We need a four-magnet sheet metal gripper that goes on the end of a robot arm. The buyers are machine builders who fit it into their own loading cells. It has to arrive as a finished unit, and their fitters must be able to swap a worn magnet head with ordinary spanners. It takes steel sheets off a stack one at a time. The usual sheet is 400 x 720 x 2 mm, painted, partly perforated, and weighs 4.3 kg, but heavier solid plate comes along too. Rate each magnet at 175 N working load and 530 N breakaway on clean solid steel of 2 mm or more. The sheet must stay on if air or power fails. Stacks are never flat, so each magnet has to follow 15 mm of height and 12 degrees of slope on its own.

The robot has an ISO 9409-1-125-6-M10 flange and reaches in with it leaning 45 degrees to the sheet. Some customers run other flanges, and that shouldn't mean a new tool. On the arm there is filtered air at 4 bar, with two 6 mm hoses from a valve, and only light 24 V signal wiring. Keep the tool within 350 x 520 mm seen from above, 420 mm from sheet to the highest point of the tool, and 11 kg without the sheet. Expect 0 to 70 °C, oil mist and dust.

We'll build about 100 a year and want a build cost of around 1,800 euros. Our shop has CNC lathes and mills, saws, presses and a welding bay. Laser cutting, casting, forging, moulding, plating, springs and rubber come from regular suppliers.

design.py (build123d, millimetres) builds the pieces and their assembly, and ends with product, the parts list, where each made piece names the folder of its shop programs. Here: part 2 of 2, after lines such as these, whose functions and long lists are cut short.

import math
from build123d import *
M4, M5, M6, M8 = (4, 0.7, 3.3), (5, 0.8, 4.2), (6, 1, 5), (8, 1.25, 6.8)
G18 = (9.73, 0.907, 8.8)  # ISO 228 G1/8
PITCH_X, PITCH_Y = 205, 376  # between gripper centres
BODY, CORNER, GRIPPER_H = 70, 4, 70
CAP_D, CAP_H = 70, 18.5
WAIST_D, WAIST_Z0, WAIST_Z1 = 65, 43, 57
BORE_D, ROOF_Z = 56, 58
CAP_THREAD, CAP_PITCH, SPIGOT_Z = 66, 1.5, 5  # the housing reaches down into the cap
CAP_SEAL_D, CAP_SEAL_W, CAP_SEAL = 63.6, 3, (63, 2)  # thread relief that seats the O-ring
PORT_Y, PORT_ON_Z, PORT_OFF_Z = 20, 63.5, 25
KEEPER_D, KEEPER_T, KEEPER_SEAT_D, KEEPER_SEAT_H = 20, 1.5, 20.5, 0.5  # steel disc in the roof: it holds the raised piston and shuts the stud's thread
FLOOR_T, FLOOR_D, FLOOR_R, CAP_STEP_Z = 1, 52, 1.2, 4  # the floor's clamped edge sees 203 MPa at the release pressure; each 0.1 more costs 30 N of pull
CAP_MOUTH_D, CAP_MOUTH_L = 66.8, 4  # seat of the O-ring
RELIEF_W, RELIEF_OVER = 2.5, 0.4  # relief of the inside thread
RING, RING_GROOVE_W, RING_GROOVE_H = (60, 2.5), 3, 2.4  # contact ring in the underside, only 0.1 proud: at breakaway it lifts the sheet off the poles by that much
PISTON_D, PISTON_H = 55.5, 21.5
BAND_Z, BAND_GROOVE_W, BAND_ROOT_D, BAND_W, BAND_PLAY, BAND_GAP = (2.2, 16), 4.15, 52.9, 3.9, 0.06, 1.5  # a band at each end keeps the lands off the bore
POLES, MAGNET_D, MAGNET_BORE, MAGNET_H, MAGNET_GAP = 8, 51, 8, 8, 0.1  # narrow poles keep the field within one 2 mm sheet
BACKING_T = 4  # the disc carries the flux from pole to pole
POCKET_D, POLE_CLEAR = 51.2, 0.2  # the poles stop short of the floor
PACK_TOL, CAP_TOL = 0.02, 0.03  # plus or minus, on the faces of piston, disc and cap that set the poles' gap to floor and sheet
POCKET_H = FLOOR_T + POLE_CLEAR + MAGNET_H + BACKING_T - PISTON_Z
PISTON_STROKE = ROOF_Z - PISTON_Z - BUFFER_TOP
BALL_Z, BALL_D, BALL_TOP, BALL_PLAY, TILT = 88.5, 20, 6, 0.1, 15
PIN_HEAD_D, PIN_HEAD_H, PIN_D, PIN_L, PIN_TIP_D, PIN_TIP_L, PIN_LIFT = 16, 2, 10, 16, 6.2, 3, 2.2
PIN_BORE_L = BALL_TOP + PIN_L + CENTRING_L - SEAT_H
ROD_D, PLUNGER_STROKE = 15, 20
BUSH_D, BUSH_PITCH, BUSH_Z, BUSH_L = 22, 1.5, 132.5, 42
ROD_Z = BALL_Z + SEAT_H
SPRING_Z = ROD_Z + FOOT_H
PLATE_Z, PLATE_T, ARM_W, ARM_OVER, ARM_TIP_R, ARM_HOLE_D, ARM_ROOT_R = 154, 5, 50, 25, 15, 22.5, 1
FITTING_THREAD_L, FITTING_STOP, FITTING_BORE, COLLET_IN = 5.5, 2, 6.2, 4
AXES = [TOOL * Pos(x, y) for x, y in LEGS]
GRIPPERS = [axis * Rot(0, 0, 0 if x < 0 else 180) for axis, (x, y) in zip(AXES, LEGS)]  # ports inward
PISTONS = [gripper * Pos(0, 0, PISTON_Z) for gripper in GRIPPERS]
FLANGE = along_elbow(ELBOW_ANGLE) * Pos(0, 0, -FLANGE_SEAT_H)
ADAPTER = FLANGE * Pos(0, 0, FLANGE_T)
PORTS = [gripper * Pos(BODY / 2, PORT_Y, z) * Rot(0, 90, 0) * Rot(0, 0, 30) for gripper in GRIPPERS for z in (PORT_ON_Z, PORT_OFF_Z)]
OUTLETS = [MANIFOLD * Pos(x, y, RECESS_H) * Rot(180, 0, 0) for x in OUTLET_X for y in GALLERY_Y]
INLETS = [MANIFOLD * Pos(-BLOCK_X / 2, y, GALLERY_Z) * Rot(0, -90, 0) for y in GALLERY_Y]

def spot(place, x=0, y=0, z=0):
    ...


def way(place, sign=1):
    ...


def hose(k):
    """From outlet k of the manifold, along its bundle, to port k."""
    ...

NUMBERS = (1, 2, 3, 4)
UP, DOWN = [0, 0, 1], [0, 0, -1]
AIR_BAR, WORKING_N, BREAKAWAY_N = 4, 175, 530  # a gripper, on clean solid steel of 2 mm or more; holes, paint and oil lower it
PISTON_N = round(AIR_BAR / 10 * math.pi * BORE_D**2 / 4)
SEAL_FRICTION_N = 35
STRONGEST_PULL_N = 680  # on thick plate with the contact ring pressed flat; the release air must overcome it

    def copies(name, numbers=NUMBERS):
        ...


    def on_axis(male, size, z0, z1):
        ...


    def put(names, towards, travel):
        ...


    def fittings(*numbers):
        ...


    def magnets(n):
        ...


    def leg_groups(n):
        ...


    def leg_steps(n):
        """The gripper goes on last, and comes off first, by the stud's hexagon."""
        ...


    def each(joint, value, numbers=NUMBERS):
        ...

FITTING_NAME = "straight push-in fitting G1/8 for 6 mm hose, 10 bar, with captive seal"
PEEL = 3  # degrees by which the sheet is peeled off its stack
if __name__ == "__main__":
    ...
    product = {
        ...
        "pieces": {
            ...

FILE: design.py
            "Cylinder housing": {"folder": "cylinder_housing", "material": "aluminium 6061-T6", "finish": "#b02a32 anodised aluminium",
                                 "threads": [on_axis(True, (CAP_THREAD, CAP_PITCH), SPIGOT_Z, CAP_H - CAP_SEAL_W), on_axis(False, M8, ROOF_Z + KEEPER_SEAT_H, GRIPPER_H)]},
            "Bottom cap": {"folder": "bottom_cap", "material": "stainless steel XM-19", "finish": "stainless steel",
                           "threads": [on_axis(False, (CAP_THREAD, CAP_PITCH), CAP_STEP_Z + RELIEF_W, CAP_H - CAP_MOUTH_L)]},
            "Cap seal": {"bought": "ORING 63x2", "material": "rubber NBR"},
            "Contact ring": {"bought": "ORING 60x2.5", "material": "rubber NBR"},
            "Gauge plug": {"bought": "ISO4026 M5x5", "finish": "stainless steel"},
            "Type label": {"bought": "self-adhesive type label 32 x 11", "material": "PET", "finish": "white plastic", "grams": 0.1, "flexible": True},
            "Piston": {"folder": "piston", "material": "aluminium 6061-T6", "finish": "aluminium"},
            "Backing disc": {"folder": "backing_disc", "material": "mild steel S235", "finish": "zinc steel"},
            "Disc screw with thread lock": {"bought": "ISO4762 M4x10", "finish": "stainless steel"},  # A4, which isn't magnetic
            "Magnet": {"bought": "neodymium segment magnet N52, 45 degrees, 51 x 8 x 8, height +-0.05, edges chamfered 0.5, zinc coated", "material": "neodymium", "finish": "zinc steel", "grams": 15},
            "Holding magnet": {"bought": "MAGNET 15x2"},  # N42
            "Landing buffer": {"folder": "landing_buffer", "material": "rubber NBR", "finish": "black rubber"},  # 90 Shore A, from precision sheet whose thickness holds +-0.05
            "Guide band": {"bought": "piston guide strip, filled PTFE, for a 4 x 1.55 groove, scarf cut", "material": "PTFE", "finish": "brown plastic", "grams": 3, "flexible": True},
            "Piston seal": {"bought": "ORING 51x2.5", "material": "rubber NBR"},
            "Buffer": {"folder": "buffer", "material": "rubber NBR", "finish": "black rubber"},  # 90 Shore A, from sheet whose thickness holds +-0.1
            "Push-in fitting": {"bought": FITTING_NAME, "material": "brass", "finish": "nickel", "grams": 9, "threads": [on_axis(True, G18, 0, -FITTING_THREAD_L)]},
            "Fitting collet": {"bought": FITTING_NAME, "material": "acetal (POM)", "finish": "#2f95e8 plastic", "grams": 0.5},
            # The workpiece is no part of the tool.
            "Perforated sheet": {"bought": "workpiece: painted steel sheet 400 x 720 x 2, perforated", "material": "steel DC01", "finish": "#e03a1e paint", "grams": 4270, "prop": True},
        },
        "bodies": {
            "frame": ["Cross plate-1"],
            **{f"plunger {n}": [f"Plunger rod-{n}", f"Stop head-{n}", f"Head screw with thread lock-{n}", f"Plunger spring-{n}", f"Centring spring-{n}", f"Ball socket-{n}",
                                *copies("Ball seat", (n, n + 4))] for n in NUMBERS},
            **{f"pin {n}": [f"Centring pin-{n}"] for n in NUMBERS},
            **{f"gripper {n}": [f"Cylinder housing-{n}", f"Ball stud-{n}", f"Keeper-{n}", f"Bottom cap-{n}", f"Cap seal-{n}", f"Contact ring-{n}", f"Gauge plug-{n}", f"Type label-{n}",
                                *copies("Push-in fitting", (2 * n - 1, 2 * n)), *copies("Fitting collet", (2 * n - 1, 2 * n))] for n in NUMBERS},
            **{f"piston {n}": [f"Piston-{n}", f"Backing disc-{n}", f"Disc screw with thread lock-{n}", *magnets(n), f"Holding magnet-{n}", *copies("Guide band", (n, n + 4)),
                               f"Piston seal-{n}", f"Buffer-{n}", f"Landing buffer-{n}"] for n in NUMBERS},
            "sheet": ["Perforated sheet-1"],
        },
        "joins": [
            # The cap takes no thread lock: its thread is greased, and tightened on its shoulder to 50 N m with a face spanner. Bore, ball and centring pin are greased too.
            # TIG welds: the ribs all round at the hub and in stitches along the arms, the seam of hub and elbow ground flush. The beads aren't drawn
            *[[rib_copy, other, "weld"] for rib_copy in copies("Rib") for other in ("Cross plate-1", "Hub tube-1")],
            ["Hub tube-1", "Cross plate-1", "weld"], ["Elbow-1", "Hub tube-1", "weld"], ["Neck flange-1", "Elbow-1", "weld"],
            ["Flange dowel-1", "Robot adapter-1", "press"], ["Robot dowel-1", "Robot adapter-1", "press"],
            # The magnets cling to their disc with 1400 N, twice what any sheet pulls, so their epoxy is pressed and only keeps them in place.
            *[[magnet_copy, f"Backing disc-{n}", "glue"] for n in NUMBERS for magnet_copy in magnets(n)],
            *[[f"{name}-{n}", f"Piston-{n}", "glue"] for n in NUMBERS for name in ("Buffer", "Landing buffer", "Holding magnet")],
            *[[f"Keeper-{n}", f"Cylinder housing-{n}", "glue"] for n in NUMBERS],  # bedded airtight in epoxy; the air presses it on its seat
            *[[f"Contact ring-{n}", f"Bottom cap-{n}", "glue"] for n in NUMBERS],
            *[[f"Type label-{n}", f"Cylinder housing-{n}", "glue"] for n in NUMBERS],
        ],
        "joints": [
            # Rod, ball and piston are free to turn about the leg's axis. Only the hoses limit the gripper's turn
            *[{"name": f"plunger {n}", "type": "slide", "on": "frame", "moves": f"plunger {n}", "at": spot(AXES[n - 1], z=PLATE_Z), "axis": UP, "range": [0, PLUNGER_STROKE]} for n in NUMBERS],
            *[{"name": f"ball {n}", "type": "ball", "on": f"plunger {n}", "moves": f"gripper {n}", "at": spot(AXES[n - 1], z=BALL_Z), "axis": UP, "range": [-TILT, TILT],
               "holds_by": [f"Centring pin-{n}", f"Ball stud-{n}"]} for n in NUMBERS],
            *[{"name": f"centring {n}", "type": "slide", "on": f"plunger {n}", "moves": f"pin {n}", "at": spot(AXES[n - 1], z=BALL_Z + PIN_L), "axis": UP, "range": [0, PIN_LIFT]} for n in NUMBERS],
            *[{"name": f"magnet {n}", "type": "slide", "on": f"gripper {n}", "moves": f"piston {n}", "at": spot(PISTONS[n - 1], z=PISTON_H / 2), "axis": UP, "range": [0, PISTON_STROKE]} for n in NUMBERS],
            {"name": "sheet", "type": "turn-slide", "on": "plunger 2", "moves": "sheet", "at": spot(AXES[1], z=BALL_Z), "axis": DOWN, "about": [0, 1, 0],
             "range": {"slide": [0, 3 * PLUNGER_STROKE], "turn": [0, PEEL]}, "loose": True},
        ],
        "stops": [
            *[{"joint": f"plunger {n}", "at": 0, "between": [f"Stop head-{n}", f"Guide bush-{n}"]} for n in NUMBERS],
            *[{"joint": f"plunger {n}", "at": PLUNGER_STROKE, "between": [f"Plunger rod-{n}", f"Guide bush-{n}"]} for n in NUMBERS],
            *[{"joint": f"magnet {n}", "at": 0, "between": [f"Landing buffer-{n}", f"Bottom cap-{n}"]} for n in NUMBERS],
            *[{"joint": f"magnet {n}", "at": PISTON_STROKE, "between": [f"Buffer-{n}", f"Cylinder housing-{n}"]} for n in NUMBERS],
        ],
        "followers": [{"joint": f"centring {n}", "between": [f"Centring pin-{n}", f"Ball stud-{n}"], "toward": -1} for n in NUMBERS],
        "springs": [
            *[{"copy": f"Plunger spring-{n}", "from": [f"plunger {n}", spot(AXES[n - 1], z=SPRING_Z)], "to": ["frame", spot(AXES[n - 1], z=BUSH_Z)]} for n in NUMBERS],
            *[{"copy": f"Centring spring-{n}", "from": [f"pin {n}", spot(AXES[n - 1], z=BALL_Z + BALL_TOP + PIN_L)], "to": [f"plunger {n}", spot(AXES[n - 1], z=ROD_Z + PIN_BORE_L)]} for n in NUMBERS],
        ],
        # Newtons at 4 bar. The speed is the mean of a stroke, which the throttle sets.
        "drives": [{"joint": f"magnet {n}", "by": [f"Cylinder housing-{n}", f"Piston-{n}"], "rated": PISTON_N - SEAL_FRICTION_N, "peak": PISTON_N, "speed": 250} for n in NUMBERS],
        "tools": [{"on": f"Bottom cap-{n}", "at": spot(AXES[n - 1]), "payload_kg": round(WORKING_N / 9.81, 1)} for n in NUMBERS],
        # Supply: filtered air at 4 bar from a 5/3 double-solenoid valve with exhaust centre on the robot's arm, about 3.2 litres of free air a cycle. The tool has no electric part.
        # The valve's two hoses come with the robot and plug into the inlets at the hub's back.
        # Grip line: inlet fitting 17, the front gallery, outlets 9, 11, 13 and 15, a 6 x 4 polyurethane hose each, the upper port of grippers 1 to 4.
        # Release line: inlet fitting 18, the rear gallery, outlets 10, 12, 14 and 16, a hose each, the lower port of grippers 1 to 4.
        # The robot's stop circuit lets the valve centre. A lowered piston stays on the sheet by its own pull and keeps the load; a raised one hangs on its keeper.
        "cables": [hose(k) for k in range(len(PORTS))],
        "order": [
            # The flange is faced, bored and drilled once it is welded to the elbow, before the two go on the frame.
            {"group": "neck", "steps": [{"put": ["Elbow-1"]}, put("Neck flange-1", way(FLANGE), 10)]},
            # A welding jig holds the plate by its arms, the hub by its window and the neck by the flange's register and dowel hole.
            # After the last weld the four bush holes are drilled from that register and hole, and the bush nuts level the faces from the flange: no weld pull reaches the grippers.
            {"group": "frame", "steps": [{"put": ["Cross plate-1"]}, put(copies("Rib"), UP, 10), put("Hub tube-1", UP, 35), put("@neck", UP, 10)]},
            *[group for n in NUMBERS for group in leg_groups(n)],
            {"group": "manifold", "steps": [{"put": ["Hub manifold-1"]}, *fittings(*range(9, 17))]},
            {"group": "tool", "steps": [{"put": ["@frame"]}, put("@manifold", DOWN, 30), put(copies("Cover washer", (1, 2, 3)), DOWN, 5),
                                        put(copies("Cover screw with thread lock", (1, 2, 3)), DOWN, 15), *fittings(17, 18), *[step for n in NUMBERS for step in leg_steps(n)],
                                        # The hoses are plugged in from outside, at both ends; they are no step of this list
                                        {"put": copies("Hose tie"), "in_place": "tied"}]},
            # At the robot: the bare adapter is bolted to the wrist. The finished, tested tool goes on its pilot and dowel, and four screws hold it from the tool's side.
            {"put": ["Robot adapter-1"]}, put("Flange dowel-1", way(ADAPTER, -1), 10), put("Robot dowel-1", way(ADAPTER), 15),
            put(copies("Robot screw with thread lock", range(1, 7)), way(ADAPTER, -1), 35),
            put("@tool", way(ADAPTER, -1), 10), put(copies("Flange screw with thread lock"), way(ADAPTER, -1), 30),
            put("Perforated sheet-1", DOWN, 20),
        ],
        "show": [
            {"move": each("magnet {}", PISTON_STROKE), "seconds": 0.4},
            {"move": {**each("plunger {}", PLUNGER_STROKE), "sheet.slide": PLUNGER_STROKE}, "seconds": 0.7},
            {"move": {**each("ball {}.lean", TILT), **each("ball {}.turn", TILT)}, "seconds": 0.6},
            {"move": {**each("ball {}.lean", 0), **each("ball {}.turn", 0)}, "seconds": 0.6},
            {"move": {**each("plunger {}", 0), "sheet.slide": 0}, "seconds": 0.7},
            {"move": each("magnet {}", 0), "seconds": 0.4},
            {"move": {**each("ball {}.tilt", PEEL), "sheet.turn": PEEL, **each("plunger {}", PLUNGER_STROKE, (1, 4)),
                      **each("plunger {}", round(PLUNGER_STROKE - PITCH_X * math.tan(math.radians(PEEL)), 2), (2, 3))}, "seconds": 1},
            {"move": {**each("ball {}.tilt", 0), "sheet.turn": 0, **each("plunger {}", PLUNGER_STROKE)}, "seconds": 0.7},
            {"move": each("plunger {}", 0), "seconds": 0.9},
        ],
        "tolerances": {
            "Cylinder housing": {"general": "ISO 2768-mK", "datums": [[BODY / 2 - 2, -PORT_Y, CAP_H], [BORE_D / 2, 0, WAIST_Z0]], "features": [{"at": [BORE_D / 2, 0, WAIST_Z0], "size": "H8", "ra": 0.4}]},
            "Bottom cap": {"general": "ISO 2768-mK", "datums": [[FLOOR_D / 4, 0, 0], [CAP_D / 2, 0, CAP_H / 2]],
                           "features": [{"at": at, "place": CAP_TOL} for at in ([FLOOR_D / 4, 0, FLOOR_T], [0, BORE_D / 2, CAP_STEP_Z], [0, (RING[0] + RING_GROOVE_W) / 2, RING_GROOVE_H])]},
            "Piston": {"general": "ISO 2768-mK", "datums": [[0, POCKET_D / 4, POCKET_H], [0, BAND_ROOT_D / 2, BAND_Z[0] + BAND_GROOVE_W / 2]],
                       "features": [{"at": [0, (PISTON_D + POCKET_D) / 4, 0], "place": PACK_TOL}]},
            "Backing disc": {"general": "ISO 2768-mK", "datums": [[0, MAGNET_D / 4, BACKING_T], [0, MAGNET_D / 2, BACKING_T / 2]], "features": [{"at": [0, MAGNET_D / 4, 0], "place": PACK_TOL}]},
        },
        "carries": [{"on": [f"Bottom cap-{n}"], "newtons": WORKING_N} for n in NUMBERS],
        "spec": {
            "grams": 8400,
            "celsius": [0, 70],
            "mates": [["Cylinder housing-1", "G1/8"], ["Robot adapter-1", "PCD 125"]],
            "loads": [{"on": "Bottom cap-1", "newtons": BREAKAWAY_N, "way": DOWN, "at": spot(AXES[0])}, *[{"in": name, "bar": AIR_BAR} for name in ("Cylinder housing-1", "Bottom cap-1", "Hub manifold-1")]],
            "work": [{"drive": "magnet 1", "by": "fluid", "out": "magnet 1", "travel": PISTON_STROKE, "newtons": STRONGEST_PULL_N, "rated": PISTON_N - SEAL_FRICTION_N}],
            "flows": [
                {"of": "air", "bar": AIR_BAR, "in": spot(PORTS[0], z=0), "out": spot(AXES[0], z=ROOF_Z - 10), "bore": 2},
                # Release air reaches the ring room round the seated poles through slits of 4 mm2, and spreads from there through the poles' clearance
                {"of": "air", "bar": AIR_BAR, "in": spot(PORTS[1], z=0), "out": spot(GRIPPERS[0], x=-(FLOOR_D + MAGNET_D) / 4, z=(FLOOR_T + CAP_STEP_Z) / 2), "bore": 0.5},
                *[{"of": "air", "bar": AIR_BAR, "in": spot(INLETS[k], z=0), "out": spot(OUTLETS[k], z=0), "bore": 3} for k in (0, 1)]],
        },
    }
